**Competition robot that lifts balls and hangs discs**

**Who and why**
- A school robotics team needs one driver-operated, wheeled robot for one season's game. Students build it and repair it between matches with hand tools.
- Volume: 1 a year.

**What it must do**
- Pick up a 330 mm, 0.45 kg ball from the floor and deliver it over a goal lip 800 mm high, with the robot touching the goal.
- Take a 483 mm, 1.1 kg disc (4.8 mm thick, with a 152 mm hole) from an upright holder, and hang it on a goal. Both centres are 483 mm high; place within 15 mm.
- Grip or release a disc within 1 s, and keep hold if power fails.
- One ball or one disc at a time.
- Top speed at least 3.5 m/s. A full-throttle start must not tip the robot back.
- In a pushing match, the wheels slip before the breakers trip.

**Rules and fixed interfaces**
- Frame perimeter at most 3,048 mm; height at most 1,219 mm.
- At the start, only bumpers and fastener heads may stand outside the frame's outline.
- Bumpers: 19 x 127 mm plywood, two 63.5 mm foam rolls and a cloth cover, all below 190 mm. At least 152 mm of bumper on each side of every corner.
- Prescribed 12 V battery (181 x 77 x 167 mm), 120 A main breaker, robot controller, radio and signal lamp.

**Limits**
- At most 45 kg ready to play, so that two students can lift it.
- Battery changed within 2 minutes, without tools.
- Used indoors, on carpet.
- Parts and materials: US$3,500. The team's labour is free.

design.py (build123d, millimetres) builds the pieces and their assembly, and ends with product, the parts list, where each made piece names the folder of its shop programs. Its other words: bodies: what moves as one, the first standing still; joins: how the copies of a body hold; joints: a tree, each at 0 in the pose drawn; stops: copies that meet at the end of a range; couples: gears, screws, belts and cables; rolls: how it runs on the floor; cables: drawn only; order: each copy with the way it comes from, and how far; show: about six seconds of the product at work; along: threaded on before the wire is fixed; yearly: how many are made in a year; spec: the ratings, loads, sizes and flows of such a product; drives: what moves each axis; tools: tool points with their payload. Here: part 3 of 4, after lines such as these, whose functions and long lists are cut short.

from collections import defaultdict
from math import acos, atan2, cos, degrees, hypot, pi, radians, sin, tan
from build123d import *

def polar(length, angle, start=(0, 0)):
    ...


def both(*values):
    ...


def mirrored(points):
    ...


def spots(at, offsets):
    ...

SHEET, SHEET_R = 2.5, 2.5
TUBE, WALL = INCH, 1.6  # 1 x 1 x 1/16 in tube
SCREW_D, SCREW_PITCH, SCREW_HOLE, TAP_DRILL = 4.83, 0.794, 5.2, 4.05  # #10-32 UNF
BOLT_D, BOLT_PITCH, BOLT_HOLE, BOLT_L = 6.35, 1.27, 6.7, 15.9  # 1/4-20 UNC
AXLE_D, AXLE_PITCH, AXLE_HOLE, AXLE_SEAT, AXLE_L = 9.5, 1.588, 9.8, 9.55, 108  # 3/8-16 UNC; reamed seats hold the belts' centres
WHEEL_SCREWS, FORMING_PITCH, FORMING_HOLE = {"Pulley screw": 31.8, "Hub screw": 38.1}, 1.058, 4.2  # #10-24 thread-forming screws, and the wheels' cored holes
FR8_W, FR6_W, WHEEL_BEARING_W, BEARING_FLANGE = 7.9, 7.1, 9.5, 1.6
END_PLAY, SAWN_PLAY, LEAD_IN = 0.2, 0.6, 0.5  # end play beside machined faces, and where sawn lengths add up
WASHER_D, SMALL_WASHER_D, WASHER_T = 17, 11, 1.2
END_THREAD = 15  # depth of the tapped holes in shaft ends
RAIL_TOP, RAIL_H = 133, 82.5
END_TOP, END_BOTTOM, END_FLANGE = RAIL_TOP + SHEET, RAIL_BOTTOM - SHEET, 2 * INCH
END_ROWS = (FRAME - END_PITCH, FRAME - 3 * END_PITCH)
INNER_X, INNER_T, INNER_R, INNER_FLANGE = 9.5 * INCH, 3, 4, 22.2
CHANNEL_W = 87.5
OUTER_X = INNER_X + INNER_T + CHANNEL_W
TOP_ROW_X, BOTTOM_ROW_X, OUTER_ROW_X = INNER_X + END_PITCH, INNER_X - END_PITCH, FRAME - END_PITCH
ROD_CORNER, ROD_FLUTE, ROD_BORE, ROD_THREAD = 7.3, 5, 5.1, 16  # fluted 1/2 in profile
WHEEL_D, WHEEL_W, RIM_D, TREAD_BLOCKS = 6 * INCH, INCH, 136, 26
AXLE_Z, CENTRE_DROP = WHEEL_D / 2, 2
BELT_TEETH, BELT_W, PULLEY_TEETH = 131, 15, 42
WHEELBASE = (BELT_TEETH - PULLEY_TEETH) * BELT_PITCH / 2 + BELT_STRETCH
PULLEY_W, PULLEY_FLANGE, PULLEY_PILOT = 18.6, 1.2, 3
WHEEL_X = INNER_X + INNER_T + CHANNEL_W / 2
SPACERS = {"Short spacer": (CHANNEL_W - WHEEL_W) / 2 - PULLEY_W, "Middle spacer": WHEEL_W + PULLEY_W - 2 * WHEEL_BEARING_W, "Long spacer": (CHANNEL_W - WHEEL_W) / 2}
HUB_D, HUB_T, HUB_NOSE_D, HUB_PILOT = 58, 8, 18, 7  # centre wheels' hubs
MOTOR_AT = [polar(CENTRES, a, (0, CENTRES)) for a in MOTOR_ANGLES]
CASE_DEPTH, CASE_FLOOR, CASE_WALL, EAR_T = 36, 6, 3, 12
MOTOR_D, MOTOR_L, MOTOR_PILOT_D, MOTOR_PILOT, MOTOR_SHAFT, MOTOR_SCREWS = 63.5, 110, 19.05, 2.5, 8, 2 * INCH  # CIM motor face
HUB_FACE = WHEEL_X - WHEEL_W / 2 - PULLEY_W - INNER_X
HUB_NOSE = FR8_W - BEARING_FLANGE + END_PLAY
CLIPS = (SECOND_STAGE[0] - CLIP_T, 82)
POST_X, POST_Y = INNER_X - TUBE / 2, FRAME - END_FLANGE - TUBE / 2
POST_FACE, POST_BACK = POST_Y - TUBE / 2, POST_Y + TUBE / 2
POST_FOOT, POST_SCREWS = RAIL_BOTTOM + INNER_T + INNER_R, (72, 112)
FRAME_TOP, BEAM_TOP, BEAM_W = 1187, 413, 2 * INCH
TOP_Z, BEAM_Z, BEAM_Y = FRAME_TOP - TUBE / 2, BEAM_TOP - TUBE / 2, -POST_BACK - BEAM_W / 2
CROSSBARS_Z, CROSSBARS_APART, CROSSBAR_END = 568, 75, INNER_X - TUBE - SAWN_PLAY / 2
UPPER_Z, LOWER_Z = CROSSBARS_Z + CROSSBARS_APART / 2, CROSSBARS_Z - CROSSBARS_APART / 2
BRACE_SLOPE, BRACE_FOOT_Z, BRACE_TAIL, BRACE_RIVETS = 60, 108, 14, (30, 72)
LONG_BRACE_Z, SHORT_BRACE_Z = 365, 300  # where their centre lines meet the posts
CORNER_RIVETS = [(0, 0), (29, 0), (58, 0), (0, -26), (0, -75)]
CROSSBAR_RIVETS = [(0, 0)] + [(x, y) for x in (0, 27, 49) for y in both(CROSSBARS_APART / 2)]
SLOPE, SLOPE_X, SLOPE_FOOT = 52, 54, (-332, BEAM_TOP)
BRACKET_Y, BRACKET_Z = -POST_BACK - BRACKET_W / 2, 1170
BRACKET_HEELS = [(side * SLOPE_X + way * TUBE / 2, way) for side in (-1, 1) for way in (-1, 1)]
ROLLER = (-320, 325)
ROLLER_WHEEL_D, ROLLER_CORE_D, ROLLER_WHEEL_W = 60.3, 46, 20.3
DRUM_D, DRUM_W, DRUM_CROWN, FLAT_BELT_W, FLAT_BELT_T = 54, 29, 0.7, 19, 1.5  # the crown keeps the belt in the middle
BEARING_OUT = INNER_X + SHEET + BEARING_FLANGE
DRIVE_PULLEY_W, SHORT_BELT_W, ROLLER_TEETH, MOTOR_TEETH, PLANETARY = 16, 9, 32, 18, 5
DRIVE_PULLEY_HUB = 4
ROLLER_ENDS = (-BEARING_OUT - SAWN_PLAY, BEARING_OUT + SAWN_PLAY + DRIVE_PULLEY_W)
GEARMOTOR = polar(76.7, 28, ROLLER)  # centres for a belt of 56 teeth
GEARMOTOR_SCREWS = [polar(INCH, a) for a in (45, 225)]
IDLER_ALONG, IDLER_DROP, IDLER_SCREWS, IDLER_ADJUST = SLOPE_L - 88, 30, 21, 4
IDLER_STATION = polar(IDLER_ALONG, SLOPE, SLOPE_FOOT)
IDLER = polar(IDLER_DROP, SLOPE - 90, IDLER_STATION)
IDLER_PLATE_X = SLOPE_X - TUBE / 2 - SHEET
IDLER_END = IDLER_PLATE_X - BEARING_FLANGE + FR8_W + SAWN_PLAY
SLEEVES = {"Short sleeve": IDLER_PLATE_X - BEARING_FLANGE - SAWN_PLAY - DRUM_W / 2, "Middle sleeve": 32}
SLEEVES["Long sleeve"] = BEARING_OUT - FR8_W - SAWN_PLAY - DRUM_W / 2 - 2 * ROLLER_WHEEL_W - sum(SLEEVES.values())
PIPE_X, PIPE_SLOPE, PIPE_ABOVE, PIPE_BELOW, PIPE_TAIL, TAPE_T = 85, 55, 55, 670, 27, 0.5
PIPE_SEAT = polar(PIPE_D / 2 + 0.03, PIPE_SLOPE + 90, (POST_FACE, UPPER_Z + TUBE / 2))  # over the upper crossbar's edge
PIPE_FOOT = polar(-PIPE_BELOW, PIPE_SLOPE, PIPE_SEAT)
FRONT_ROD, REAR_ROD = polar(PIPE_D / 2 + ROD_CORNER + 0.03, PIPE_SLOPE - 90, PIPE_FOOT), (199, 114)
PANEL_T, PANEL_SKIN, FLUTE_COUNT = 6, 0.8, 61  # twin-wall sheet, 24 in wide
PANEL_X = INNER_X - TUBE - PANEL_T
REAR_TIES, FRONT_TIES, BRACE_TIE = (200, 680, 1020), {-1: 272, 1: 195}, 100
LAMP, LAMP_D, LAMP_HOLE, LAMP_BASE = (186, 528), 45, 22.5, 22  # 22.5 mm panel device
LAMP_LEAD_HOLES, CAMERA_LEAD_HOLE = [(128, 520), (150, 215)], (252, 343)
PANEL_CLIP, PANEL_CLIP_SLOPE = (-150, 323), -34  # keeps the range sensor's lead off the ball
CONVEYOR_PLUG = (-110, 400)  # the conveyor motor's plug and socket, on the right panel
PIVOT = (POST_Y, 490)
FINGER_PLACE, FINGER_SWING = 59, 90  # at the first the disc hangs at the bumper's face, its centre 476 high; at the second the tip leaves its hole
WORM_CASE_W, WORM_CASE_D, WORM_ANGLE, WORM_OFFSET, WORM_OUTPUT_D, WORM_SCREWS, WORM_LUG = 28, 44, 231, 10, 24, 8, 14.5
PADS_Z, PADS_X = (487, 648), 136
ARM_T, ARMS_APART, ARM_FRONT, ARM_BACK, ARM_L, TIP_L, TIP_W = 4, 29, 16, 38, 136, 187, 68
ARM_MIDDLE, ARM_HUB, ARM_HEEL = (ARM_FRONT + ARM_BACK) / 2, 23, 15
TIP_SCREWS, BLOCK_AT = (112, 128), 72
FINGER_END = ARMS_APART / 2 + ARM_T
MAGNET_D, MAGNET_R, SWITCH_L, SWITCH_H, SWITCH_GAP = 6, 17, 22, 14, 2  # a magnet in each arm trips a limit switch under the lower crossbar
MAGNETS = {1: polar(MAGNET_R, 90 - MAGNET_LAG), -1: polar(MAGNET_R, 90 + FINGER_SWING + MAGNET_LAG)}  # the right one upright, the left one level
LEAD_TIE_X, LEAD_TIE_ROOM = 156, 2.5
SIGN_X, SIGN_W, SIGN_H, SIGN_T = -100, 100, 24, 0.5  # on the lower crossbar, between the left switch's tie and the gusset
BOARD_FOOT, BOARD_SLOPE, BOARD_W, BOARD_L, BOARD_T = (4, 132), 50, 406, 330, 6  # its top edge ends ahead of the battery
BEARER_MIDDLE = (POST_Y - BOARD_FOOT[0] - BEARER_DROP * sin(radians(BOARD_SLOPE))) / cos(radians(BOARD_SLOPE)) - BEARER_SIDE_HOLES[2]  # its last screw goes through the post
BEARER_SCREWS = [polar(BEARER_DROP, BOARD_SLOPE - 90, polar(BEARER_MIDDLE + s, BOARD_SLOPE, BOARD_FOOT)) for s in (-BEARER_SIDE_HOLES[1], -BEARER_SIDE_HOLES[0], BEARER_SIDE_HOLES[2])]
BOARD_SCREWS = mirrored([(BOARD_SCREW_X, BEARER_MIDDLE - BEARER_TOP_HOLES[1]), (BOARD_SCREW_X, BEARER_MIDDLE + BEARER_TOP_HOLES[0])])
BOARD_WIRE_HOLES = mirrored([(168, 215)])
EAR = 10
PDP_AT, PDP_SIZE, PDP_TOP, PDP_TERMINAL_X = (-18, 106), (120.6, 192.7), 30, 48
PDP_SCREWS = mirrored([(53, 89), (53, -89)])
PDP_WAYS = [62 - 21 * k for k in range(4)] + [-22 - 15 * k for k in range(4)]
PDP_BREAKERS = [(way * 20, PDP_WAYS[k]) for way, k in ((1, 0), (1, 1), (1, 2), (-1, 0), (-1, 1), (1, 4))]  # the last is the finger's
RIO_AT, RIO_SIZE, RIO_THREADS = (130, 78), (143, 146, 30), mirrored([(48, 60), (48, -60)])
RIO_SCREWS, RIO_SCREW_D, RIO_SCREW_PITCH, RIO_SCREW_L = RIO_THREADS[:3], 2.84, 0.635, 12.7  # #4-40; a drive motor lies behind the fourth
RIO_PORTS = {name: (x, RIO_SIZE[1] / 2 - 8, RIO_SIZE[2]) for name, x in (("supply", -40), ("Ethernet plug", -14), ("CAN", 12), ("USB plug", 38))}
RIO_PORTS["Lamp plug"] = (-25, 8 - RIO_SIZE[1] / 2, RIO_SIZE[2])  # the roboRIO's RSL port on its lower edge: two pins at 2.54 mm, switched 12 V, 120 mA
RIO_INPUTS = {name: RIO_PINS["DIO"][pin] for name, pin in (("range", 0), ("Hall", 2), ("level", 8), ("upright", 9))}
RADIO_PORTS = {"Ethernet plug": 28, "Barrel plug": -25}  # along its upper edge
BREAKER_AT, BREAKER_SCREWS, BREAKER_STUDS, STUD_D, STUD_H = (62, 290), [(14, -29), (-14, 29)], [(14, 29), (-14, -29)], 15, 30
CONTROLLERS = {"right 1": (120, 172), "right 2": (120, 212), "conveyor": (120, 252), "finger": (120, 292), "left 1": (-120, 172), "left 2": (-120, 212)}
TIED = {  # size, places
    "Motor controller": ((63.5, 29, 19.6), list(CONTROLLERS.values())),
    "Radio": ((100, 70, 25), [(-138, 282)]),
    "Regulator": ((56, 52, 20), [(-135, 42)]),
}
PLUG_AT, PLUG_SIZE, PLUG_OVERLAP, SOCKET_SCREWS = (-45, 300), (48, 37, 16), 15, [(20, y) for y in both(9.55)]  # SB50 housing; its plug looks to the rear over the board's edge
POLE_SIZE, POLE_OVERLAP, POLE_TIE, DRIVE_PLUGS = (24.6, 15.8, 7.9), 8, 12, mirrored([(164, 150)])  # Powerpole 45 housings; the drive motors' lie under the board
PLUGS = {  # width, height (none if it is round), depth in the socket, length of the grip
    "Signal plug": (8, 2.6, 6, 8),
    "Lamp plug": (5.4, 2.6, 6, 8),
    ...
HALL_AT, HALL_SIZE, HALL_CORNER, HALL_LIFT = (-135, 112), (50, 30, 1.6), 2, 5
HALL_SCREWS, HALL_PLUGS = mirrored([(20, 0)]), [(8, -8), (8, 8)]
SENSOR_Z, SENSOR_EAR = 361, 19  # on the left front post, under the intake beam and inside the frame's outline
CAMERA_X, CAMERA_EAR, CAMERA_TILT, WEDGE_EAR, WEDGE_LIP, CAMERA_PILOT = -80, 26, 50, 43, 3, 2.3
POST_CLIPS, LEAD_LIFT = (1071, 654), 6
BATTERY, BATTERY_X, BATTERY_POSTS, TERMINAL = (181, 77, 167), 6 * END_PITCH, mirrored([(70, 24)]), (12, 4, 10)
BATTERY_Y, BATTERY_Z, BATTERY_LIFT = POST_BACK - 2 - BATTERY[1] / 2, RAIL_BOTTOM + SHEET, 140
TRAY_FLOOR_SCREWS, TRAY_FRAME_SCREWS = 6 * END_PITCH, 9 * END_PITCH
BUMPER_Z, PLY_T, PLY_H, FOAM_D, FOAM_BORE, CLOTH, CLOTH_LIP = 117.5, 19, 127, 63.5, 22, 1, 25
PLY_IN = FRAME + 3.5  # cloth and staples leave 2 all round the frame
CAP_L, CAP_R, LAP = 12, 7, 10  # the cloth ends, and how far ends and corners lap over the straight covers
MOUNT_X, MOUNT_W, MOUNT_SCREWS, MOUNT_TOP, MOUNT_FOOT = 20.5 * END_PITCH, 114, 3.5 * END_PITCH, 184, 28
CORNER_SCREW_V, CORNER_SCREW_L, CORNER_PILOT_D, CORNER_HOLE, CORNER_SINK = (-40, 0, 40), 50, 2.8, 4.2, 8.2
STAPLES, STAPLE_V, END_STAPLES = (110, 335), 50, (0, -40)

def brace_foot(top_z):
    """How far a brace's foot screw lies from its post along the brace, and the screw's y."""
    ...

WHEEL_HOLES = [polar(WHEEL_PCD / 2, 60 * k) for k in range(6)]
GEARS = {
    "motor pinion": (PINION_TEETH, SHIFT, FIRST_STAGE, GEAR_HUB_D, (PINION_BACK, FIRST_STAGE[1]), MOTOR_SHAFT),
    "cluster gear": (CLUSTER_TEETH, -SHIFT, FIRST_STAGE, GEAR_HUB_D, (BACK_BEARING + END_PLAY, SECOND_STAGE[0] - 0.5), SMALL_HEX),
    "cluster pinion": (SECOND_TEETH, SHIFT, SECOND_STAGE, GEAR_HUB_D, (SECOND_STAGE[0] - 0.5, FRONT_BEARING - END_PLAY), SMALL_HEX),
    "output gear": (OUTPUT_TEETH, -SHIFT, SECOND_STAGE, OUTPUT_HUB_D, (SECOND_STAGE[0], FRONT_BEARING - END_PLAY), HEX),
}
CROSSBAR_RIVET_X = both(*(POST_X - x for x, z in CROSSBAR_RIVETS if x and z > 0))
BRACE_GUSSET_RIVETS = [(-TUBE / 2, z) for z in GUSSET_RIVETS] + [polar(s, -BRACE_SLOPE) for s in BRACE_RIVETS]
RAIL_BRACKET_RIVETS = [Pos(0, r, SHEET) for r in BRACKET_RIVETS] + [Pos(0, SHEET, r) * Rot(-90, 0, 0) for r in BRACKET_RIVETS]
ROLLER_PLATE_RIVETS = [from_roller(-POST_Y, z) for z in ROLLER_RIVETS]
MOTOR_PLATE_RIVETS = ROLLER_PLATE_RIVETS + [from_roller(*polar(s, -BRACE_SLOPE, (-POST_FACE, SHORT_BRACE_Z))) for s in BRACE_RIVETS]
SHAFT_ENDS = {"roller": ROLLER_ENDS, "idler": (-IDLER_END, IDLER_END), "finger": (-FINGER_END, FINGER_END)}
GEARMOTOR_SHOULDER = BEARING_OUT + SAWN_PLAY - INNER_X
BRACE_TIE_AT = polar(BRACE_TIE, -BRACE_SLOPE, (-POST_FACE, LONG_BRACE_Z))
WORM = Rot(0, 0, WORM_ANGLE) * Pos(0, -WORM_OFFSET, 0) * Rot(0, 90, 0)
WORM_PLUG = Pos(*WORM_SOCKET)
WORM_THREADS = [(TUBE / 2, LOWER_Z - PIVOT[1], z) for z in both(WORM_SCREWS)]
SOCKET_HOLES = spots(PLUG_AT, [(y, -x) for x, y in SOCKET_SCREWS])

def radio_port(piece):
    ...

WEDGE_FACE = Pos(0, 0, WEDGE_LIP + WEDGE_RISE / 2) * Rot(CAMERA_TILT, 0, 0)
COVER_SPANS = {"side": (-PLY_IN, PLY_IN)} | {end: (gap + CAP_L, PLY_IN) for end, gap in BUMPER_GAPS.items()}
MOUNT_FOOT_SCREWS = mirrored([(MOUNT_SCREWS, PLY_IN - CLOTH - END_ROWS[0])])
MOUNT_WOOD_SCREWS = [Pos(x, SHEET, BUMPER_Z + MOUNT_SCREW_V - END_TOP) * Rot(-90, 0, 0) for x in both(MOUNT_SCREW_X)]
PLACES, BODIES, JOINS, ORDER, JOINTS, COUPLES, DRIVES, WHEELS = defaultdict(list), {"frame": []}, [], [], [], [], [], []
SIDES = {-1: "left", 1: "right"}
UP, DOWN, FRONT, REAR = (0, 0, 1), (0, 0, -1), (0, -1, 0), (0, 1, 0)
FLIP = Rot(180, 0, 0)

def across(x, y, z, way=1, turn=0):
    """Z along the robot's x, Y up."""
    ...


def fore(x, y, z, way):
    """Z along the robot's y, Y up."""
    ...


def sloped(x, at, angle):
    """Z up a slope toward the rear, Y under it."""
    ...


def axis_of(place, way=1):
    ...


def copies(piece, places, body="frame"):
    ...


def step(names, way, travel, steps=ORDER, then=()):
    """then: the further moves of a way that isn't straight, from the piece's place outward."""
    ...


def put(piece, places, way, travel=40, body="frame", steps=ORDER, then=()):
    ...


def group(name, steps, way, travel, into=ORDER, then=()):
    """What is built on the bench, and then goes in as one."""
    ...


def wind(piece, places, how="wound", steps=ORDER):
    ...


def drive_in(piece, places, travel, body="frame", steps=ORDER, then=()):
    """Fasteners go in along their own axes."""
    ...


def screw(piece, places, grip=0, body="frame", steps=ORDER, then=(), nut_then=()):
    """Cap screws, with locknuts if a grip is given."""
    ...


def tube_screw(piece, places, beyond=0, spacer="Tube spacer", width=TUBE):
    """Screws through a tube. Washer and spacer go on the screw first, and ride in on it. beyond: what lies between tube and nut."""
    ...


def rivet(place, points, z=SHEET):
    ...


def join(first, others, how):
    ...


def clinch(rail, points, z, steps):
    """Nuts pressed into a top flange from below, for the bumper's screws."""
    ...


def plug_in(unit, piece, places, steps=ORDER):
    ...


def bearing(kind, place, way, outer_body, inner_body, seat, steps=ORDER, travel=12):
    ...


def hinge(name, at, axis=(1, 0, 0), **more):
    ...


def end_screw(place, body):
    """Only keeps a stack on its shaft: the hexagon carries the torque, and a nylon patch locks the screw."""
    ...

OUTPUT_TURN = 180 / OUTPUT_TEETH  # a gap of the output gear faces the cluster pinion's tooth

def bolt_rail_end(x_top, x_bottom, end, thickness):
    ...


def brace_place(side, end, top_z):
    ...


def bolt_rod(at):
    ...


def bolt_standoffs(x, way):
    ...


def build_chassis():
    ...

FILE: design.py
def build_posts():
    posts = {}
    for side in SIDES:
        for end, piece in ((1, "Rear post"), (-1, "Front post")):
            [posts[side, end]] = put(piece, Pos(side * POST_X, end * POST_Y, 0), (-side, 0, 0))
            tube_screw("Post screw", [across(side * (INNER_X - TUBE), end * POST_Y, z, -side) for z in POST_SCREWS], INNER_T)
    return posts


def build_battery_tray():
    put("Battery floor", Pos(BATTERY_X, 0, 0) * Rot(0, 0, 90), FRONT, 60)
    screw("Rail screw", [Pos(BATTERY_X + x, END_ROWS[0], END_BOTTOM) * FLIP for x in both(TRAY_FLOOR_SCREWS)], 2 * SHEET, nut_then=[(0, -60, 0)])
    put("Cross rod", across(-INNER_X, *REAR_ROD), UP)
    bolt_rod(REAR_ROD)
    put("Battery frame", Pos(BATTERY_X, 0, END_TOP), UP)
    screw("Rail screw", [Pos(BATTERY_X + x, END_ROWS[1], END_TOP + SHEET) for x in both(TRAY_FRAME_SCREWS)], 3 * SHEET, nut_then=[(0, 0, -25), (0, -115, 0)])


def build_braces():
    for side, end in POSTS:
        long = (side, end) == (-1, -1)
        top_z = LONG_BRACE_Z if long else SHORT_BRACE_Z
        put("Long brace" if long else "Short brace", brace_place(side, end, top_z), (-side, 0, 0))
        tube_screw("Post screw", [across(side * (INNER_X - TUBE), end * brace_foot(top_z)[1], BRACE_FOOT_Z, -side)], INNER_T)
        if (side, end) != (1, -1):
            faces_out = side == -end
            gusset = across(side * (INNER_X + (0 if faces_out else SHEET)), end * POST_FACE, top_z, -end)
            put("Brace gusset", gusset, (side, 0, 0))
            rivet(gusset if faces_out else gusset * Pos(0, 0, SHEET) * FLIP, [(x, y if faces_out else -y) for x, y in BRACE_GUSSET_RIVETS])


def build_wheels(side):
    name, out = SIDES[side], (side, 0, 0)
    output, at = f"{name} drive", across(side * INNER_X, 0, AXLE_Z, side, OUTPUT_TURN)

    def wheel(place, body, pulley_sides, steps):
        hub, tread = step(copies("Wheel", place, body) + copies("Tread", place, body), out, 40, steps)
        WHEELS.append([body, tread])
        faces = {way: place * Rot(0 if way > 0 else 180, 0, 0) * Pos(0, 0, WHEEL_W / 2) for way in (-1, 1)}
        return hub, faces, {way: put("Wheel pulley", faces[way], axis_of(faces[way]), 15, body, steps)[0] for way in pulley_sides}

    def pulley_screws(piece, face, over, body, steps):
        drive_in(piece, [face * Pos(x, y, over) for x, y in WHEEL_HOLES], WHEEL_SCREWS[piece] + 2, body, steps)

    steps = []
    _, faces, centre = wheel(at * Pos(0, 0, WHEEL_X - INNER_X), output, (-1, 1), steps)
    pulley_screws("Pulley screw", faces[1], PULLEY_W, output, steps)
    put("Wheel hub", at * Pos(0, 0, HUB_NOSE), (-side, 0, 0), 15, output, steps)
    pulley_screws("Hub screw", faces[-1], PULLEY_W + HUB_T, output, steps)
    group(f"{name} centre wheel", steps, out, 105)
    put("Centre spacer", at * Pos(0, 0, HUB_FACE + HUB_PILOT), out, 80, output)
    put("Clip", at * Pos(0, 0, CLIPS[1]), tuple(-at.x_axis.direction), 20, output)
    axles = []
    for end, word in ((-1, "front"), (1, "rear")):
        body, steps, belt_side = f"{name} {word} wheel", [], -end
        place = across(side * WHEEL_X, end * WHEELBASE, AXLE_Z + CENTRE_DROP, side)
        hub, faces, pulleys = wheel(place, body, [belt_side], steps)
        pulley_screws("Pulley screw", faces[belt_side], PULLEY_W, body, steps)
        plain, driven = faces[-belt_side], faces[belt_side] * Pos(0, 0, PULLEY_W)
        bearing("Wheel bearing", plain * FLIP, axis_of(plain), body, "frame", hub, steps)
        put("Middle spacer", plain * FLIP * Pos(0, 0, WHEEL_BEARING_W), axis_of(driven), 40, steps=steps)
        bearing("Wheel bearing", driven * FLIP, axis_of(driven), body, "frame", pulleys[belt_side], steps)
        inner, outer = [("Long spacer", plain), ("Short spacer", driven)][::belt_side]
        put(*inner, out, 70)
        group(body, steps, out, 70)
        put(*outer, out)
        lean = degrees(atan2(CENTRE_DROP, end * WHEELBASE))
        [band] = wind("Drive belt", across(side * (WHEEL_X + belt_side * (WHEEL_W + PULLEY_W) / 2), 0, AXLE_Z, 1, lean))
        hinge(body, place)
        COUPLES.append({"follows": body, "drive": output, "between": [pulleys[belt_side], centre[belt_side]], "belt": band})
        axles.append(place * Pos(0, 0, CHANNEL_W / 2 + SHEET))
    steps = []
    [rail] = put("Outer rail", across(side * OUTER_X, 0, 0, side), out, steps=steps)
    bearing("Small bearing", at * Pos(0, 0, OUTER_X - INNER_X), (-side, 0, 0), "frame", output, rail, steps)
    clinch(rail, [(side * OUTER_ROW_X, y) for y in both(MOUNT_SCREWS)], RAIL_TOP - SHEET, steps)
    group(f"{name} outer rail", steps, out, 30)
    bolt_standoffs(side * (OUTER_X + SHEET), side)
    drive_in("Axle bolt", axles, AXLE_L + 2)
    drive_in("Axle nut", [p * Pos(0, 0, -CHANNEL_W - SHEET - INNER_T) * FLIP for p in axles], 18, then=[(-25 * side, 0, 0)])
    for end in (-1, 1):
        bolt_rail_end(side * OUTER_ROW_X, side * OUTER_ROW_X, end, SHEET)


def build_rear_frame():
    """The top crossbar rests on the posts. The other two are laid against their front gussets, and riveted one at a time."""
    gussets = {way: [fore(side * POST_X, POST_Y + way * TUBE / 2, CROSSBARS_Z, way) * Rot(0, 0, 90 - 90 * side * way) for side in SIDES] for way in (-1, 1)}
    put("Top crossbar", across(0, POST_Y, TOP_Z), UP)
    for side, gusset in zip(SIDES, gussets[-1]):
        put("Corner gusset", fore(side * POST_X, POST_FACE - (SHEET if side > 0 else 0), TOP_Z, side), FRONT)
        rivet(fore(side * POST_X, POST_FACE, TOP_Z, -1), [(-side * x, z) for x, z in CORNER_RIVETS])
        put("Crossbar gusset", gusset, FRONT)
        rivet(gusset, [(x, z) for x, z in CROSSBAR_RIVETS if not x])
    for piece, z in (("Upper crossbar", UPPER_Z), ("Lower crossbar", LOWER_Z)):
        put(piece, across(0, POST_Y, z), REAR)
        rivet(fore(0, POST_FACE, z, -1), [(x, 0) for x in CROSSBAR_RIVET_X])
    for gusset in gussets[1]:  # a pair takes the finger's torque
        put("Crossbar gusset", gusset, REAR)
        rivet(gusset, CROSSBAR_RIVETS)

def build_intake_frame():
    sensor = fore(-POST_X, -POST_BACK, SENSOR_Z, -1) * Rot(0, 0, 90)  # riveted first, since the beam would be in the riveter's way
    put("Range sensor", sensor, FRONT, 20)
    rivet(sensor, mirrored([(SENSOR_EAR, 0)]))
    put("Intake beam", across(0, BEAM_Y, BEAM_Z), FRONT)
    faces = [fore(x, BEAM_Y - BEAM_W / 2, BEAM_Z, -1) for x in both(POST_X)]
    tube_screw("Beam screw", faces, spacer="Beam spacer", width=BEAM_W + TUBE)
    backs = [p * Pos(0, 0, -BEAM_W - TUBE) * FLIP for p in faces]
    drive_in("Washer", backs, 15)
    drive_in("Locknut", [p * Pos(0, 0, WASHER_T) for p in backs], 15)
    for side in SIDES:
        steps = []
        put("Conveyor rail", sloped(side * SLOPE_X, SLOPE_FOOT, SLOPE), UP, steps=steps)
        brackets = [Plane((x, *at), x_dir=Vector(way, 0, 0).cross(Vector(normal)), z_dir=normal).location
                    for x, way in BRACKET_HEELS if x * side > 0 for at, normal in (((BRACKET_Y, BEAM_TOP), UP), ((POST_FACE, BRACKET_Z), FRONT))]
        for bracket in brackets:
            put("Rail bracket", bracket, axis_of(bracket * RAIL_BRACKET_RIVETS[2]), steps=steps)
        drive_in("Blind rivet", [b * r for b in brackets for r in RAIL_BRACKET_RIVETS[2:]], 12, steps=steps)
        group(f"{SIDES[side]} conveyor rail", steps, (0, -1, 1), 40)
        drive_in("Blind rivet", [b * r for b in brackets for r in RAIL_BRACKET_RIVETS[:2]], 12)


def motor_plug(place, way, steps=ORDER):
    # the plug is crimped to the motor's leads and comes with it; it is put in here with its socket
    return step(copies("Motor socket", place) + copies("Motor plug", place * Rot(0, 180, 0)), way, 20, steps)[0]


def build_panels():
    for side, piece in ((-1, "Left panel"), (1, "Right panel")):
        [panel] = put(piece, across(PANEL_X if side > 0 else -PANEL_X - PANEL_T, 0, 0), UP, 11, then=[(-15 * side, 0, 0), (0, -700, 0)])
        x, turn = side * (POST_X - PANEL_T / 2), Rot(0, 0, 90 - 90 * side)
        for end, z in [(1, z) for z in REAR_TIES] + [(-1, FRONT_TIES[side])]:
            join(*wind("Panel tie", Pos(x, end * POST_Y, z) * turn, "tied"), [panel, POSTS[side, end]], "tie")
        if side < 0:
            join(*wind("Panel tie", sloped(x, BRACE_TIE_AT, -BRACE_SLOPE) * turn, "tied"), [panel, "Long brace-1"], "tie")
    lamp = across(TUBE - INNER_X, *LAMP, -1)
    base, lens = step(copies("Signal lamp", lamp) + copies("Signal lamp lens", lamp * Pos(0, 0, LAMP_BASE)), (-1, 0, 0), 45)
    join(lens, [base], "press")
    drive_in("Lamp nut", [lamp * Pos(0, 0, -PANEL_T) * FLIP], 40)
    for piece, places in (("Small bushing", LAMP_LEAD_HOLES), ("Large bushing", [CAMERA_LEAD_HOLE])):
        join("Left panel-1", drive_in(piece, [across(-PANEL_X, *at) for at in places], 12), "snap")
    socket = motor_plug(across(PANEL_X - POLE_SIZE[2] / 2, *CONVEYOR_PLUG), (-1, 0, 0))
    tied = Pos(PANEL_X + (PANEL_T - POLE_SIZE[2]) / 2, CONVEYOR_PLUG[0] + POLE_TIE, CONVEYOR_PLUG[1]) * Rot(90, 0, 0)
    join(*wind("Socket tie", tied, "tied"), [socket, "Right panel-1"], "tie")


def build_conveyor():
    def on_roller(x, way=1):
        return across(x, *ROLLER, way)

    def cheek_plate(side, piece, rivets):
        steps = []
        [cheek] = put(piece, on_roller(INNER_X if side > 0 else -INNER_X - SHEET), (side, 0, 0), steps=steps)
        bearing("Hex bearing", on_roller(side * (INNER_X + SHEET)) * Rot(0, 90 + 90 * side, 0), (side, 0, 0), "frame", "roller", cheek, steps)
        group(piece.lower(), steps, (side, 0, 0), 30)
        rivet(on_roller(side * INNER_X, side), [(side * x, y) for x, y in rivets])

    cheek_plate(-1, "Roller plate", ROLLER_PLATE_RIVETS)  # its bearing carries the roller's left end while the other plate goes on
    steps, stack = [], ("Roller wheel", "Middle sleeve", "Roller wheel", "Long sleeve", "Short sleeve")
    put("Roller shaft", on_roller(0), UP, body="roller", steps=steps)
    [drum] = put("Belt drum", on_roller(0), (-1, 0, 0), 270, "roller", steps)
    for side in SIDES:
        x, out = DRUM_W / 2, (side, 0, 0)
        for piece in stack:
            x += SAWN_PLAY / (len(stack) + 1)  # the stack floats between the bearings
            if piece in SLEEVES:
                put(piece, on_roller(side * x, side), out, 270 - x, "roller", steps)
            else:
                middle = on_roller(side * (x + ROLLER_WHEEL_W / 2))
                step(copies(piece, middle, "roller") + copies("Roller tyre", middle, "roller"), out, 270 - x, steps)
            x += SLEEVES.get(piece, ROLLER_WHEEL_W)
    group("roller", steps, (1, 0, 0), 12, then=[(0, -70, 0)])
    cheek_plate(1, "Motor plate", MOTOR_PLATE_RIVETS)
    motor = across(INNER_X, *GEARMOTOR)
    by = step(copies("Conveyor gearmotor", motor) + copies("Conveyor gearmotor output", motor, "conveyor motor"), (-1, 0, 0), 60)
    screw("Short screw", [motor * Pos(x, y, SHEET) for x, y in GEARMOTOR_SCREWS])
    [small] = put("Motor pulley", motor * Pos(0, 0, GEARMOTOR_SHOULDER), (1, 0, 0), 20, "conveyor motor")
    [large] = put("Roller pulley", on_roller(BEARING_OUT + SAWN_PLAY), (1, 0, 0), 20, "roller")
    end_screw(motor * Pos(0, 0, GEARMOTOR_SHOULDER + DRIVE_PULLEY_W), "conveyor motor")
    for x, way in zip(ROLLER_ENDS, (-1, 1)):
        end_screw(on_roller(x, way), "roller")
    [short] = wind("Motor belt", across(ROLLER_ENDS[1] - (DRIVE_PULLEY_W - DRIVE_PULLEY_HUB) / 2, *ROLLER, 1, heading(ROLLER, GEARMOTOR)))
    steps = []
    put("Idler shaft", across(0, *IDLER), UP, body="idler", steps=steps)
    [idler] = put("Belt drum", across(0, *IDLER), (1, 0, 0), 70, "idler", steps)
    for side in SIDES:
        put("Short sleeve", across(side * DRUM_W / 2, *IDLER, side), (side, 0, 0), 35, "idler", steps)
        cheek_steps = []
        [cheek] = put("Idler plate", across(IDLER_PLATE_X if side > 0 else -IDLER_PLATE_X - SHEET, *IDLER_STATION, 1, SLOPE), UP, steps=cheek_steps)
        bearing("Hex bearing", across(side * IDLER_PLATE_X, *IDLER, side), (-side, 0, 0), "frame", "idler", cheek, cheek_steps)
        group(f"{SIDES[side]} idler plate", cheek_steps, (side, 0, 0), 15, steps)
    group("idler", steps, (0, *polar(1, SLOPE - 90)), 40)
    for side in SIDES:
        tube_screw("Post screw", [across(side * (SLOPE_X + TUBE / 2), *polar(s, SLOPE, IDLER_STATION), side) for s in both(IDLER_SCREWS)], SHEET)
        end_screw(across(side * IDLER_END, *IDLER, side), "idler")
    [long] = wind("Conveyor belt", across(0, *ROLLER, 1, heading(ROLLER, IDLER)))
    for name, place in (("roller", on_roller(0)), ("idler", across(0, *IDLER)), ("conveyor motor", motor)):
        hinge(name, place)
    COUPLES.append({"follows": "conveyor motor", "drive": "roller", "between": [small, large], "belt": short})
    COUPLES.append({"follows": "idler", "drive": "roller", "between": [idler, drum], "belt": long})
    # 550 motor: 0.14 N m at 25 A, 0.49 N m at stall, 19300 rpm unloaded; gears and belt pass 85%
    ratio = PLANETARY * ROLLER_TEETH / MOTOR_TEETH
    DRIVES.append({"joint": "roller", "by": by, "rated": round(0.14 * ratio * 0.85, 2), "peak": round(0.49 * ratio * 0.85, 1), "speed": round(19300 * 6 / ratio)})


def heading(a, b):
    return degrees(atan2(b[1] - a[1], b[0] - a[0]))


def distance(a, b):
    return hypot(b[0] - a[0], b[1] - a[1])


def build_finger():
    pivot = across(0, *PIVOT)
    unit = copies("Finger gearmotor", pivot) + copies("Finger motor can", pivot * WORM) + copies("Finger motor socket", pivot * WORM) + copies("Finger gearmotor output", pivot, "finger")
    case, _, socket, output = step(unit, REAR, 110)
    tube_screw("Post screw", [fore(x, POST_FACE, LOWER_Z, -1) for x in both(WORM_SCREWS)])
    plug_in(socket, "Finger motor plug", [pivot * WORM * WORM_PLUG])
    put("Finger shaft", pivot, (1, 0, 0), 40, "finger")
    for side in SIDES:
        steps, place = [], pivot * Pos(0, 0, ARMS_APART / 2 if side > 0 else -FINGER_END)
        [arm] = put("Finger arm", place, (side, 0, 0), 10, "finger", steps)
        join(arm, put("Magnet", place * Pos(*MAGNETS[side], 0), (side, 0, 0), 10, "finger", steps), "glue")
        group(f"{SIDES[side]} finger arm", steps, (side, 0, 0), 10)
        end_screw(across(side * FINGER_END, *PIVOT, side), "finger")
        [switch] = put("Limit switch", across(side * (FINGER_END + SWITCH_GAP), POST_Y, LOWER_Z - TUBE / 2, side), REAR, 30)
        tied = across(side * (FINGER_END + SWITCH_GAP + SWITCH_L / 2), POST_Y, LOWER_Z - SWITCH_H / 2, 1, 90)
        join(*wind("Switch tie", tied, "tied"), [switch, "Lower crossbar-1"], "tie")
        join(POSTS[side, 1], put("Disc pad", [fore(side * POST_X, POST_BACK, z, 1) for z in PADS_Z], REAR, 20), "glue")
    join("Upper crossbar-1", put("Disc pad", [fore(x, POST_BACK, UPPER_Z, 1) * Rot(0, 0, 90) for x in both(PADS_X)], REAR, 20), "glue")
    join("Lower crossbar-1", put("Warning sign", fore(SIGN_X, POST_BACK, LOWER_Z, 1), REAR, 20), "glue")
    join(*wind("Lead tie", across(LEAD_TIE_X, POST_Y, LOWER_Z - LEAD_TIE_ROOM / 2, 1, 90), "tied"), ["Lower crossbar-1"], "tie")
    put("Finger block", pivot * Pos(ARM_MIDDLE, BLOCK_AT, -ARMS_APART / 2), REAR, 30, "finger")
    put("Finger tip", fore(0, PIVOT[0] + ARM_BACK, PIVOT[1], -1), REAR, 30, "finger")
    screw("Long screw", [pivot * Pos(ARM_MIDDLE, y, FINGER_END) for y in (BLOCK_AT, *TIP_SCREWS)], 2 * FINGER_END, "finger")
    hinge("finger", pivot, (-1, 0, 0), range=[0, FINGER_SWING])
    # the worm gearmotor stalls at 22 N m, and its worm holds the finger without current
    DRIVES.append({"joint": "finger", "by": [case, output], "rated": 6, "peak": 19, "speed": 24 * 6})


BOARD = Pos(0, *BOARD_FOOT) * Rot(BOARD_SLOPE, 0, 0)
BOARD_UP = axis_of(BOARD)


def on_board(x, y, z=0):
    return BOARD * Pos(x, y, z)


RIO, RADIO = on_board(*RIO_AT), on_board(*TIED["Radio"][1][0])
DRIVE_PLUGS_Z = [-BOARD_T - (k + 0.5) * POLE_SIZE[2] for k in range(2)]
CAMERA_WEDGE = fore(CAMERA_X, POST_BACK, TOP_Z, 1)


def build_electronics():
    for side in SIDES:
        drive_in("Panel spacer", [across(side * (PANEL_X + PANEL_T), *at, -side) for at in BEARER_SCREWS], 10)
        put("Board bearer", on_board(side * PANEL_X, BEARER_MIDDLE, -BOARD_T) * Rot(0, 0, 90 * side) * Rot(0, 180, 0), (-side, 0, 0), 20)
        outside = [across(side * (PANEL_X + PANEL_T), *at, side) for at in BEARER_SCREWS[:2]]
        drive_in("Washer", outside, 5)
        screw("Panel screw", [p * Pos(0, 0, WASHER_T) for p in outside], WASHER_T + PANEL_T + SHEET)
        tube_screw("Long screw", [across(side * INNER_X, *BEARER_SCREWS[2], side)], PANEL_T + SHEET)
    steps = []
    [board] = put("Electronics board", BOARD, BOARD_UP, steps=steps)
    unit = copies("Distribution panel", on_board(*PDP_AT)) + copies("Plus terminals", on_board(*PDP_AT))
    step(unit, BOARD_UP, 20, steps)
    for piece, places in (("Branch breaker", PDP_BREAKERS[:-1]), ("Finger breaker", PDP_BREAKERS[-1:])):
        join(unit[0], put(piece, [on_board(*at, 22) for at in spots(PDP_AT, places)], BOARD_UP, 20, steps=steps), "press")
    main, _ = step(copies("Main breaker", on_board(*BREAKER_AT)) + copies("Stop button", on_board(BREAKER_AT[0] + 11, BREAKER_AT[1], EAR + 30)), BOARD_UP, 20, steps)
    join(main, put("Stud boot", [on_board(*at, STUD_H) for at in spots(BREAKER_AT, BREAKER_STUDS)], BOARD_UP, 25, steps=steps), "press")
    screw("Gearbox screw", [on_board(*at, EAR) for at in spots(PDP_AT, PDP_SCREWS) + spots(BREAKER_AT, BREAKER_SCREWS)], EAR + BOARD_T, steps=steps)
    rio, _ = step(copies("Robot controller", RIO) + copies("Status light", on_board(RIO_AT[0] + 30, RIO_AT[1] + 18, RIO_SIZE[2])), BOARD_UP, 20, steps)
    drive_in("Controller screw", [on_board(*at, -BOARD_T) * FLIP for at in spots(RIO_AT, RIO_SCREWS)], 14, steps=steps)
    for piece, (size, places) in TIED.items():
        for at in places:
            [held] = put(piece, on_board(*at), BOARD_UP, 20, steps=steps)
            join(*wind(f"{piece} tie", on_board(*at, (size[2] - BOARD_T) / 2) * Rot(0, -90, 0), "tied", steps), [held, board], "tie")
    hall = spots(HALL_AT, HALL_SCREWS)
    put("Board spacer", [on_board(*at) for at in hall], BOARD_UP, 10, steps=steps)
    put("Hall board", on_board(*HALL_AT, HALL_LIFT), BOARD_UP, 10, steps=steps)
    drive_in("Hall board screw", [on_board(*at, HALL_LIFT + HALL_SIZE[2]) for at in hall], 22, steps=steps)
    socket = on_board(*PLUG_AT, PLUG_SIZE[2] / 2) * Rot(0, 0, -90)
    # the plug is crimped to the battery's leads and comes with it; it is put in here with its socket
    step(copies("Battery socket", socket) + copies("Battery plug", socket * Rot(0, 180, 0)), BOARD_UP, 20, steps)
    drive_in("Socket screw", [on_board(*at, PLUG_SIZE[2]) for at in SOCKET_HOLES], 32, steps=steps)
    drive_in("Small locknut", [on_board(*at, -BOARD_T) * FLIP for at in hall + SOCKET_HOLES], 12, steps=steps)
    join(board, drive_in("Large bushing", [on_board(*at) for at in BOARD_WIRE_HOLES], 12, steps=steps), "snap")
    for x, y in DRIVE_PLUGS:
        pair = [motor_plug(on_board(x, y, z) * Rot(0, 0, 90), axis_of(BOARD, -1), steps) for z in DRIVE_PLUGS_Z]
        tied = on_board(x, y + POLE_TIE, -BOARD_T / 2 - POLE_SIZE[2]) * Rot(0, 0, 90) * Rot(0, -90, 0)
        join(*wind("Drive socket tie", tied, "tied", steps), [*pair, board], "tie")
    for piece in RADIO_PORTS:
        plug_in("Radio-1", piece, [RADIO * radio_port(piece)], steps)
    for piece in ("Ethernet plug", "USB plug", "Lamp plug"):
        plug_in(rio, piece, [RIO * Pos(*RIO_PORTS[piece])], steps)
    plug_in(rio, "Signal plug", [RIO * Pos(*at) for at in RIO_INPUTS.values()], steps)
    group("electronics", steps, BOARD_UP, 100)
    screw("Rail screw", [on_board(*at) for at in BOARD_SCREWS], BOARD_T + SHEET)


def build_sensors():
    put("Camera wedge", CAMERA_WEDGE, REAR, 20)
    rivet(CAMERA_WEDGE, mirrored([(WEDGE_EAR, 0)]))
    drive_in("Camera", [CAMERA_WEDGE * WEDGE_FACE], 20)
    drive_in("Camera screw", [CAMERA_WEDGE * WEDGE_FACE * Pos(x, 0, SHEET) for x in both(CAMERA_EAR)], 12)
    join(POSTS[-1, 1], put("Cable clip", [fore(-POST_X, POST_FACE, z, -1) for z in POST_CLIPS], FRONT, 20), "glue")
    join("Left panel-1", drive_in("Cable clip", [across(-PANEL_X, *PANEL_CLIP, 1, PANEL_CLIP_SLOPE - 90)], 20), "glue")


def build_pipes():
    for side in SIDES:
        [guide] = put("Guide pipe", sloped(side * PIPE_X, PIPE_SEAT, PIPE_SLOPE), (0, *polar(1, PIPE_SLOPE + 90)), 40)
        join(*wind("Upper tape", sloped(side * PIPE_X, PIPE_SEAT, PIPE_SLOPE)), [guide, "Upper crossbar-1"], "glue")
        join(*wind("Lower tape", sloped(side * PIPE_X, PIPE_FOOT, PIPE_SLOPE)), [guide, "Cross rod-1"], "glue")


def build_bumper(side):
    """One half of the bumper, which slides on from its side."""
    def along(turn):
        return Pos(0, 0, BUMPER_Z) * Rot(0, 0, turn) * Pos(0, PLY_IN, 0)

    steps, out, flank = [], (side, 0, 0), along(-90 * side)
    ends = {word: (end, along(90 - 90 * end) * Rot(0, 90 - 90 * side * end, 0)) for word, end in (("rear", 1), ("front", -1))}
    [long] = put("Side board", flank, out, steps=steps)
    for word, (end, place) in ends.items():
        join(long, put(f"{word.title()} board", place, (-side, 0, 0), steps=steps), "glue")
    drive_in("Corner screw", [flank * Pos(x, PLY_T, v) * Rot(-90, 0, 0) for x in both(PLY_IN + PLY_T / 2) for v in CORNER_SCREW_V], CORNER_SCREW_L + 2, steps=steps)
    wind("Foam roll", [Pos(0, 0, BUMPER_Z + v) * Rot(0, 90 - 90 * side, 0) for v in both(FOAM_D / 2)], steps=steps)
    [long] = wind("Side cover", flank, steps=steps)
    staples = [flank * Pos(x, -CLOTH, v) * Rot(90, 0, 0) for x in both(*STAPLES) for v in both(STAPLE_V)]
    for word, (end, place) in ends.items():
        [short] = wind(f"{word.title()} cover", place, steps=steps)
        corner = Pos(side * PLY_IN, end * PLY_IN, BUMPER_Z) * Rot(0, 0, degrees(atan2(end, side)) - 45)
        join(*wind("Corner cover", corner, steps=steps), [long, short], "sew")
        start = COVER_SPANS[word][0]
        join(*wind("End cover", place * Plane((start, 0, 0), x_dir=(0, 1, 0), z_dir=(-1, 0, 0)).location, steps=steps), [short], "sew")
        inside = [(x, v) for x in STAPLES if x > start for v in both(STAPLE_V)] + [(start + LAP / 4, side * end * v) for v in END_STAPLES]
        staples += [place * Pos(x, -CLOTH, v) * Rot(90, 0, 0) for x, v in inside]
        under = corner * Pos(0, 0, -PLY_H / 2 - 2 * CLOTH)  # through both laps, into the boards' lower edges
        staples += [under * Pos(PLY_T / 2, -LAP / 2) * FLIP, under * Pos(-LAP / 2, PLY_T / 2) * Rot(0, 0, 90) * FLIP]
    drive_in("Staple", staples, 12, steps=steps)
    brackets = [Pos(side * MOUNT_X, end * (PLY_IN - CLOTH), END_TOP) * Rot(0, 0, 90 + 90 * end) for end in (-1, 1)]
    brackets.append(Pos(side * (PLY_IN - CLOTH), 0, RAIL_TOP) * Rot(0, 0, 90 * side))
    for bracket in brackets:
        put("Bumper bracket", bracket, axis_of(bracket * MOUNT_WOOD_SCREWS[0]), 20, steps=steps)
        drive_in("Bracket screw", [bracket * s for s in MOUNT_WOOD_SCREWS], 21, steps=steps)
    group(f"{SIDES[side]} bumper", steps, out, 400)
    drive_in("Bumper screw", [bracket * Pos(*at, SHEET) for bracket in brackets for at in MOUNT_FOOT_SCREWS], 65)


TERMINALS = [(*at, BATTERY_Z + BATTERY[2] + TERMINAL[2]) for at in spots((BATTERY_X, BATTERY_Y), BATTERY_POSTS)]


def build_battery():
    [battery] = put("Battery", Pos(BATTERY_X, BATTERY_Y, BATTERY_Z), UP, BATTERY_LIFT, then=[(0, 220, 0)])
    join(battery, put("Battery boot", [Pos(*at) for at in TERMINALS], UP, 15), "press")
    strap = Pos(BATTERY_X, BATTERY_Y, BATTERY_Z + (BATTERY[2] - SHEET) / 2) * Rot(0, -90, 0)
    join(*wind("Battery strap", strap, "tied"), [battery], "tie")


build_chassis()
POSTS = build_posts()
build_battery_tray()
build_braces()
for drive_side in SIDES:
    build_wheels(drive_side)
build_rear_frame()
build_panels()
build_electronics()
build_finger()
build_pipes()
build_intake_frame()
build_conveyor()
build_sensors()
for bumper_side in SIDES:
    build_bumper(bumper_side)
build_battery()


# ================================================================ wiring
RED, BLACK, CAN = "red plastic", "black plastic", "yellow plastic"


def spot(x, y, z):
    return on_board(x, y, z).position


def lead(d, finish, points, start=None, end=None):
    points = [Vector(p) for p in points]
    ways = [(points[min(k + 1, len(points) - 1)] - p).normalized() + (p - points[max(k - 1, 0)]).normalized() if 0 < k < len(points) - 1 else None for k, p in enumerate(points)]
    ways[0], ways[-1] = Vector(start or points[1] - points[0]), Vector(end or points[-1] - points[-2])
    return {"d": d, "finish": finish, "through": [["frame", [round(v, 1) for v in p], [round(v, 3) for v in way.normalized()]] for p, way in zip(points, ways)]}


def hop(d, finish, a, b, height):
    """A lead that arches over the board from one terminal to another."""
    middle = ((a[0] + b[0]) / 2, (a[1] + b[1]) / 2, height)
    return lead(d, finish, [spot(*p) for p in (a, middle, b)], BOARD_UP, axis_of(BOARD, -1))


INTO_BOARD, DOWN_SLOPE = axis_of(BOARD, -1), tuple(-BOARD.y_axis.direction)
POLES = ((RED, 1), (BLACK, -1))
FINGER_PLUG = across(0, *PIVOT) * WORM * WORM_PLUG * Pos(0, 0, PLUGS["Finger motor plug"][3])


def plug_top(piece, place):
    return (place * Pos(0, 0, PLUGS[piece][3])).position


def rio_input(name, offset=0):
    return plug_top("Signal plug", RIO * Pos(*RIO_INPUTS[name]) * Pos(offset, 0, 0))


def supply_leads():
    """Battery > plug, and socket > main breaker > distribution panel; the heavy leads enter the plug's ends."""
    (px, py), (x, y), middle, reach = PDP_AT, PLUG_AT, PLUG_SIZE[2] / 2, PLUG_SIZE[0] - PLUG_OVERLAP / 2
    upper, lower = [(*at, STUD_H) for at in spots(BREAKER_AT, BREAKER_STUDS)]
    leads = []
    for colour, pole in POLES:
        post, end = TERMINALS[pole > 0], spot(x + 8 * pole, y + reach, middle)
        centre = polar(26, BOARD_SLOPE - 90, (end.Y, end.Z))
        rise = [(125, 284, 285), (30, 272, 318), (-28, 264, 350)] if pole > 0 else [(-15, 282, 280), (-48, 266, 325)]
        leads.append(lead(8, colour, [post, *rise, *((end.X, *polar(26, a, centre)) for a in (0, 70)), end], UP, DOWN_SLOPE))
    loop = [(x + 8, y - reach, middle), (-24, 234, 10), (4, 235, 16), (20, 275, 36), (42, 308, 60), (66, 317, 56), upper]
    leads.append(lead(8, RED, [spot(*p) for p in loop], DOWN_SLOPE, INTO_BOARD))
    leads.append(hop(8, RED, lower, (px + 12, py + 86, 34), 64))
    leads.append(lead(8, BLACK, [spot(x - 8, y - reach, middle), spot(px - 18, py + PDP_SIZE[1] / 2, 22)], DOWN_SLOPE, DOWN_SLOPE))
    return leads


def motor_leads():
    """Distribution panel > motor controller > socket, and plug > motor."""
    (px, py), top, reach = PDP_AT, TIED["Motor controller"][0][2], POLE_SIZE[0] - POLE_OVERLAP / 2
    leads = []
    for name, way, height in (("right 1", 2, 50), ("right 2", 1, 54), ("conveyor", 0, 58), ("finger", 4, 62), ("left 1", 1, 46), ("left 2", 0, 50)):
        x, y = CONTROLLERS[name]
        side, d = (1 if x > 0 else -1), (3 if name == "finger" else 4)
        for colour, pole in POLES:
            leads.append(hop(d, colour, (px + side * PDP_TERMINAL_X, py + PDP_WAYS[way] + 4 * pole, PDP_TOP), (x - side * 27, y + 6 * pole, top), height))
            out = spot(x + side * 24, y + 6 * pole, top)
            if name == "conveyor":
                wall, (plug_y, plug_z), (motor_y, motor_z) = PANEL_X - POLE_SIZE[2] / 2, CONVEYOR_PLUG, GEARMOTOR
                z = plug_z + 4 * pole
                leads.append(lead(d, colour, [out, spot(170, y - 20 + 5 * pole, 62), (198, 20, z - 14), (wall, plug_y + reach, z)], BOARD_UP, FRONT))
                leads.append(lead(d, colour, [(wall, plug_y - reach, z), (190, -200, z + 6), (163 + 3 * pole, motor_y + 10, z + 2), (155 + 3 * pole, motor_y, motor_z + 19.3)], FRONT, DOWN))
            elif name == "finger":
                end = FINGER_PLUG * Pos(-2, 2 * pole, 0)
                leads.append(lead(d, colour, [out, spot(128, y + 28 + 4 * pole, 48), spot(60, 340 + 2 * pole, 22), (end * Pos(-8, 0, 20)).position, end.position], BOARD_UP, axis_of(end, -1)))
            else:
                end = -1 if name.endswith("1") else 1
                hole = (side * (BOARD_WIRE_HOLES[1][0] + 3 * pole), BOARD_WIRE_HOLES[1][1] + 4 * end)
                plug_x, plug_y, depth = side * (DRIVE_PLUGS[1][0] + 4 * pole), DRIVE_PLUGS[1][1], DRIVE_PLUGS_Z[end > 0]
                over = spot((x + side * 24 + hole[0]) / 2, (y + hole[1]) / 2 + 3 * pole, 40)
                leads.append(lead(d, colour, [out, over, spot(*hole, 12), spot(*hole, -8), spot(plug_x, hole[1] - 18, depth - 12), spot(plug_x, plug_y + reach, depth)], BOARD_UP, DOWN_SLOPE))
                motor_y, motor_z = end * MOTOR_AT[0][0], AXLE_Z + MOTOR_AT[0][1] + 16
                cap = (side * (INNER_X - CASE_DEPTH - MOTOR_L + 2), motor_y + 3 * pole, motor_z)
                under = [spot(plug_x, plug_y - reach - 16, depth - 8), (side * 135, 82 + 5 * end, 180 + 3 * pole), (side * 70, 72 + 5 * end, 150 + 3 * pole), (side * 48, motor_y + 35, motor_z - 8 + 3 * pole + 14 * end), (side * 68, cap[1], motor_z)]
                leads.append(lead(d, colour, [spot(plug_x, plug_y - reach, depth), *under, cap], DOWN_SLOPE, (side, 0, 0)))
    return leads


def control_leads():
    """The small supplies, the radio's link and the CAN chain."""
    (px, py), (vx, vy), top = PDP_AT, TIED["Regulator"][1][0], TIED["Motor controller"][0][2]
    ports = {name: (RIO_AT[0] + x, RIO_AT[1] + y, z) for name, (x, y, z) in RIO_PORTS.items()}
    radio = {piece: plug_top(piece, RADIO * radio_port(piece)) for piece in RADIO_PORTS}
    leads = []
    for colour, pole in POLES:
        leads.append(hop(2, colour, (px + 14 + 2 * pole, py - 88, 22), (ports["supply"][0] + 2 * pole, *ports["supply"][1:]), 48))
        leads.append(hop(2, colour, (px - 14, py - 88 + 2 * pole, 22), (vx + 21, vy + 6 * pole, 18), 48))
    barrel = [(vx - 21, vy, 18), (-176, 80, 40), (-196, 200, 22), (-196, 325, 14), (-180, 350, 12.5)]
    leads.append(lead(3, BLACK, [*(spot(*p) for p in barrel), radio["Barrel plug"]], BOARD_UP, DOWN_SLOPE))
    link = [(98, 166, 60), (45, 200, 46), (-30, 222, 42), (-74, 262, 26), (-76, 335, 16), (-93, 354, 12.5)]
    leads.append(lead(5, "blue plastic", [plug_top("Ethernet plug", on_board(*ports["Ethernet plug"])), *(spot(*p) for p in link), radio["Ethernet plug"]], BOARD_UP, DOWN_SLOPE))
    chain = [ports["CAN"]] + [(x + dx, y, top) for x, y in list(CONTROLLERS.values())[:4] + list(CONTROLLERS.values())[:3:-1] for dx in (-5, 5)] + [(px, py - 88, 22)]
    return leads + [hop(2.5, CAN, a, b, height) for a, b, height in zip(chain[::2], chain[1::2], (44, 44, 44, 44, 58, 44, 48))]

def sensor_leads():
    hall, hall_top = spots(HALL_AT, HALL_PLUGS), HALL_LIFT + HALL_SIZE[2]
    leads = [lead(2.5, "white plastic", [spot(*hall[0], hall_top), spot(-90, 88, 42), spot(20, 62, 48), spot(58, 54, 54), rio_input("Hall")], BOARD_UP, INTO_BOARD)]
    encoder = FINGER_PLUG * Pos(2.5, 0, 0)
    leads.append(lead(2.5, BLACK, [encoder.position, spot(8, 338, 18), spot(-8, 290, 30), spot(-62, 232, 56), spot(-116, 146, 50), spot(*hall[1], hall_top)], axis_of(encoder), INTO_BOARD))
    x, z, under_bar = FINGER_END + SWITCH_GAP + SWITCH_L, LOWER_Z - (TUBE + SWITCH_H) / 2, LOWER_Z - (TUBE + LEAD_TIE_ROOM) / 2
    level = [(-x, POST_Y, z), (-62, 284, 500), (-72, 245, 450), spot(-72, 310, 30), spot(-62, 225, 36), spot(0, 150, 52), spot(56, 117, 54), rio_input("level")]
    lane = (CONTROLLERS["right 1"][1] + CONTROLLERS["right 2"][1]) / 2  # the lead crosses the board between two motor controllers, under the heavy leads
    upright = [(x, POST_Y, z), *((LEAD_TIE_X + s, POST_Y, under_bar) for s in (-10, 0, 10)), (184, 284, 502), (186, 245, 445), spot(190, 290, 22),
               spot(190, 215, 8), *(spot(s, lane, 3) for s in (168, 150, 105, 88)), spot(68, 172, 14), spot(64, 152, 34), spot(65, 133, 48), rio_input("upright")]
    leads += [lead(2.4, BLACK, level, (-1, 0, 0), INTO_BOARD), lead(2.4, BLACK, upright, (1, 0, 0), INTO_BOARD)]
    inside, outside = -PANEL_X + 12, TUBE - INNER_X - 9
    (y0, z0), (y1, z1), (y2, z2) = *LAMP_LEAD_HOLES, CAMERA_LEAD_HOLE
    hole_x, hole_y = BOARD_WIRE_HOLES[0]
    lamp = [(TUBE - INNER_X + 38, *LAMP), (-165, LAMP[0] - 14, LAMP[1]), (-178, y0 + 4, z0), (inside, y0, z0), (outside + 6, y0, z0), (outside - 6, y0 + 3, z0 - 20), (outside, 140, 380), (outside - 6, y1, z1 + 20), (outside + 6, y1, z1), (-PANEL_X, y1, z1), (inside, y1, z1),
            spot(hole_x - 8, hole_y - 12, -45), spot(hole_x - 8, hole_y, -12), spot(hole_x - 8, hole_y, 20), spot(-160, 170, 46), spot(-100, 130, 54), spot(0, 104, 42), spot(56, 95, 36),
            spot(94, 76, 36), spot(104, 46, 42), spot(105, 25, 50), plug_top("Lamp plug", RIO * Pos(*RIO_PORTS["Lamp plug"]))]
    leads.append(lead(2.5, BLACK, lamp, (1, 0, 0), INTO_BOARD))
    y = POST_FACE - LEAD_LIFT
    camera = [(CAMERA_WEDGE * WEDGE_FACE * Pos(20, 0, 10)).position, (CAMERA_X - 48, POST_BACK + 14, TOP_Z - 16), (-144, POST_Y, TOP_Z - 22), (-168, y, 1156), (-208, y, 1124), (-POST_X, y, POST_CLIPS[0]), (-228, y, 957), (-224, y, 773),
              (-POST_X, y, POST_CLIPS[1]), (-234, y, 600), (-235, y - 4, 500), (-238, y2 + 2, z2 + 26), (outside + 5, y2, z2), (inside, y2, z2),
              spot(-178, 270, -45), spot(hole_x, hole_y + 9, -12), spot(hole_x, hole_y + 9, 16), spot(-138, 232, 48), spot(-60, 216, 62), spot(20, 180, 64), spot(120, 156, 66), spot(158, 146, 66), plug_top("USB plug", RIO * Pos(*RIO_PORTS["USB plug"]))]
    leads.append(lead(3.5, BLACK, camera, (-1, 0, 0), INTO_BOARD))
    for k, colour in enumerate((RED, BLACK, "white plastic")):
        z, offset = SENSOR_Z + 2 * k - 2, 2 * k - 2
        clipped = [(LEAD_LIFT - PANEL_X, *polar(s, PANEL_CLIP_SLOPE, polar(offset, PANEL_CLIP_SLOPE + 90, PANEL_CLIP))) for s in (-60, 0, 60)]
        sensor = [(11 - POST_X, -POST_BACK - 7, z), (-204, -POST_BACK, z), (-204, -280, z), *clipped,
                  spot(-185, 10 + 2 * k, 40), spot(-60, 2 * k, 20), spot(10, 2 * k, 22), spot(56, 22 + 2 * k, 50), rio_input("range", 1.25 * offset)]
        leads.append(lead(1.6, colour, sensor, (1, 0, 0), INTO_BOARD))
    return leads


# ================================================================ parts list
def made(material, finish):
    return {"material": material, "finish": finish}


def bought(name, finish, grams, material=None, threads=(), **more):
    return {"bought": name, "finish": finish, "grams": grams, **({"material": material} if material else {}), **({"threads": list(threads)} if threads else {}), **more}


def thread(d, pitch, start, end, male=False):
    return {"male": male, "d": d, "pitch": pitch, "from": start, "to": end}


def male(d, pitch, length, threaded=None):
    return [thread(d, pitch, (0, 0, (threaded or length) - length), (0, 0, -length), True)]


def tapped(points, z0, z1):
    return [thread(SCREW_D, SCREW_PITCH, (x, y, z0), (x, y, z1)) for x, y in points]


def rod_threads(length):
    return {"threads": [thread(BOLT_D, BOLT_PITCH, (0, 0, z), (0, 0, z + ROD_THREAD)) for z in (0, length - ROD_THREAD)]}


def end_threads(z0, z1):
    return {"threads": tapped([(0, 0)], z0, z0 + END_THREAD - 2) + tapped([(0, 0)], z1, z1 + 2 - END_THREAD)}


SHEET_METAL, TUBING, PRINTED = made("aluminium 5052-H32", "aluminium"), made("aluminium 6061-T6", "aluminium"), made("PA12", "black plastic")
HEX_BAR, PIPING = made("aluminium 7075-T6", "aluminium"), made("PVC", "#e8e6da plastic")
PLYWOOD, BLUE_CLOTH, CLEAR_SHEET = made("plywood", "pine"), made("fabric", "#1832a8 fabric"), made("PC", "clear")
MADE = {
    **dict.fromkeys(["Inner rail", "Outer rail", "Rear rail", "Front stub", "Corner gusset", "Crossbar gusset", "Brace gusset", "Rail bracket", "Roller plate", "Motor plate", "Idler plate",
                     "Finger arm", "Board bearer", "Battery floor", "Battery frame", "Bumper bracket"], SHEET_METAL),
    **dict.fromkeys(["Rear post", "Front post", "Top crossbar", "Upper crossbar", "Lower crossbar", "Intake beam", "Conveyor rail", "Long brace", "Short brace", *SPACERS], TUBING),
    **dict.fromkeys(["Belt drum", "Roller pulley", "Motor pulley", "Finger block", "Camera wedge"], PRINTED),
    **dict.fromkeys([*SLEEVES, "Centre spacer", "Guide pipe"], PIPING),
    **dict.fromkeys(["Side board", "Rear board", "Front board"], PLYWOOD),
    **dict.fromkeys(["Side cover", "Rear cover", "Front cover", "Corner cover", "End cover"], BLUE_CLOTH),
    **dict.fromkeys(["Left panel", "Right panel", "Electronics board"], CLEAR_SHEET),
    **{f"{which.title()} shaft": HEX_BAR | end_threads(*ends) for which, ends in SHAFT_ENDS.items()},
    "Standoff": made("aluminium 6063-T6", "aluminium") | rod_threads(CHANNEL_W),
    "Top standoff": TUBING | end_threads(0, CHANNEL_W),
    "Cross rod": made("aluminium 6063-T6", "aluminium") | rod_threads(2 * INNER_X),
    "Finger tip": made("PA12", "dark grey plastic"),
    "Hall board": made("FR4", "green plastic"),
}
CIM, HIGRIP = "CIM motor, brushed 12 V 337 W 5330 rpm 2.4 N m stall", "6 in HiGrip wheel, 1.125 in bore, six holes on 1.875 in"
PLANETARY_MOTOR = f"RS-550 brushed motor 12 V 245 W 19300 rpm with {PLANETARY}:1 planetary gearbox, 1/2 in hexagon output"
WORM_MOTOR = "brushed motor 12 V 14 W with 175:1 worm gearbox and Hall encoder, 24 rpm, 22 N m stall, 1/2 in hexagon bore"
PDP, ROBORIO, BREAKER = "power distribution panel 12 V, 16 ways", "roboRIO robot controller 12 V 5 W", "main circuit breaker 120 A with stop button"
RSL, ROLLER_WHEEL = "robot signal lamp 12 V 1 W amber, 22.5 mm panel mount", "2-3/8 x 0.8 in intake wheel, 1/2 in hexagon bore"
KIT = "of the chassis kit's two-motor gearbox"
WHEEL_SCREW_HEADS = {"Pulley screw": "hexagon washer", "Hub screw": "Torx button"}
BOUGHT = {
    "Gearbox housing": bought(f"glass-filled nylon housing {KIT}", "black plastic", 152, "PA6-GF30"),
    **{name.capitalize(): bought(f"hardened spur gear, {GEARS[name][0]} teeth, 20 DP, {KIT}", "steel", grams, "steel")
       for name, grams in (("motor pinion", 20), ("cluster gear", 223), ("cluster pinion", 24), ("output gear", 244))},
    "Cluster shaft": bought(f"3/8 in hexagon shaft {KIT}", "steel", 23, "alloy steel 42CrMo4"),
    "Output shaft": bought(f"1/2 in hexagon output shaft {KIT}", "steel", 133, "alloy steel 42CrMo4"),
    "Wheel pulley": bought(f"moulded HTD 5M pulley of the chassis kit, {PULLEY_TEETH} teeth, with bearing seat", "black plastic", 65, "PA6-GF30"),
    "Wheel hub": bought("1/2 in hexagon hub of the chassis kit, six holes on 1.875 in", "aluminium", 62, "aluminium"),
    "Drive motor": bought(CIM, "black paint", 1250, "steel", tapped([(0, y) for y in both(MOTOR_SCREWS / 2)], 0, -10)),
    "Drive motor rotor": bought(CIM, "steel", 20, "steel"),
    "Conveyor gearmotor": bought(PLANETARY_MOTOR, "black paint", 430, "steel", tapped(GEARMOTOR_SCREWS, 0, -12)),
    "Conveyor gearmotor output": bought(PLANETARY_MOTOR, "steel", 40, "steel", tapped([(0, 0)], GEARMOTOR_SHOULDER + DRIVE_PULLEY_W, GEARMOTOR_SHOULDER + DRIVE_PULLEY_W - END_THREAD)),
    "Finger gearmotor": bought(WORM_MOTOR, "black plastic", 130, "PA6-GF30", [thread(SCREW_D, SCREW_PITCH, (x, y, z), (x + WORM_LUG, y, z)) for x, y, z in WORM_THREADS]),
    "Finger motor socket": bought(WORM_MOTOR, "white plastic", 3, "PA6"),
    "Limit switch": bought("magnetic limit switch 5 V, trips at 5 mT, with plug-in lead", "black plastic", 8),
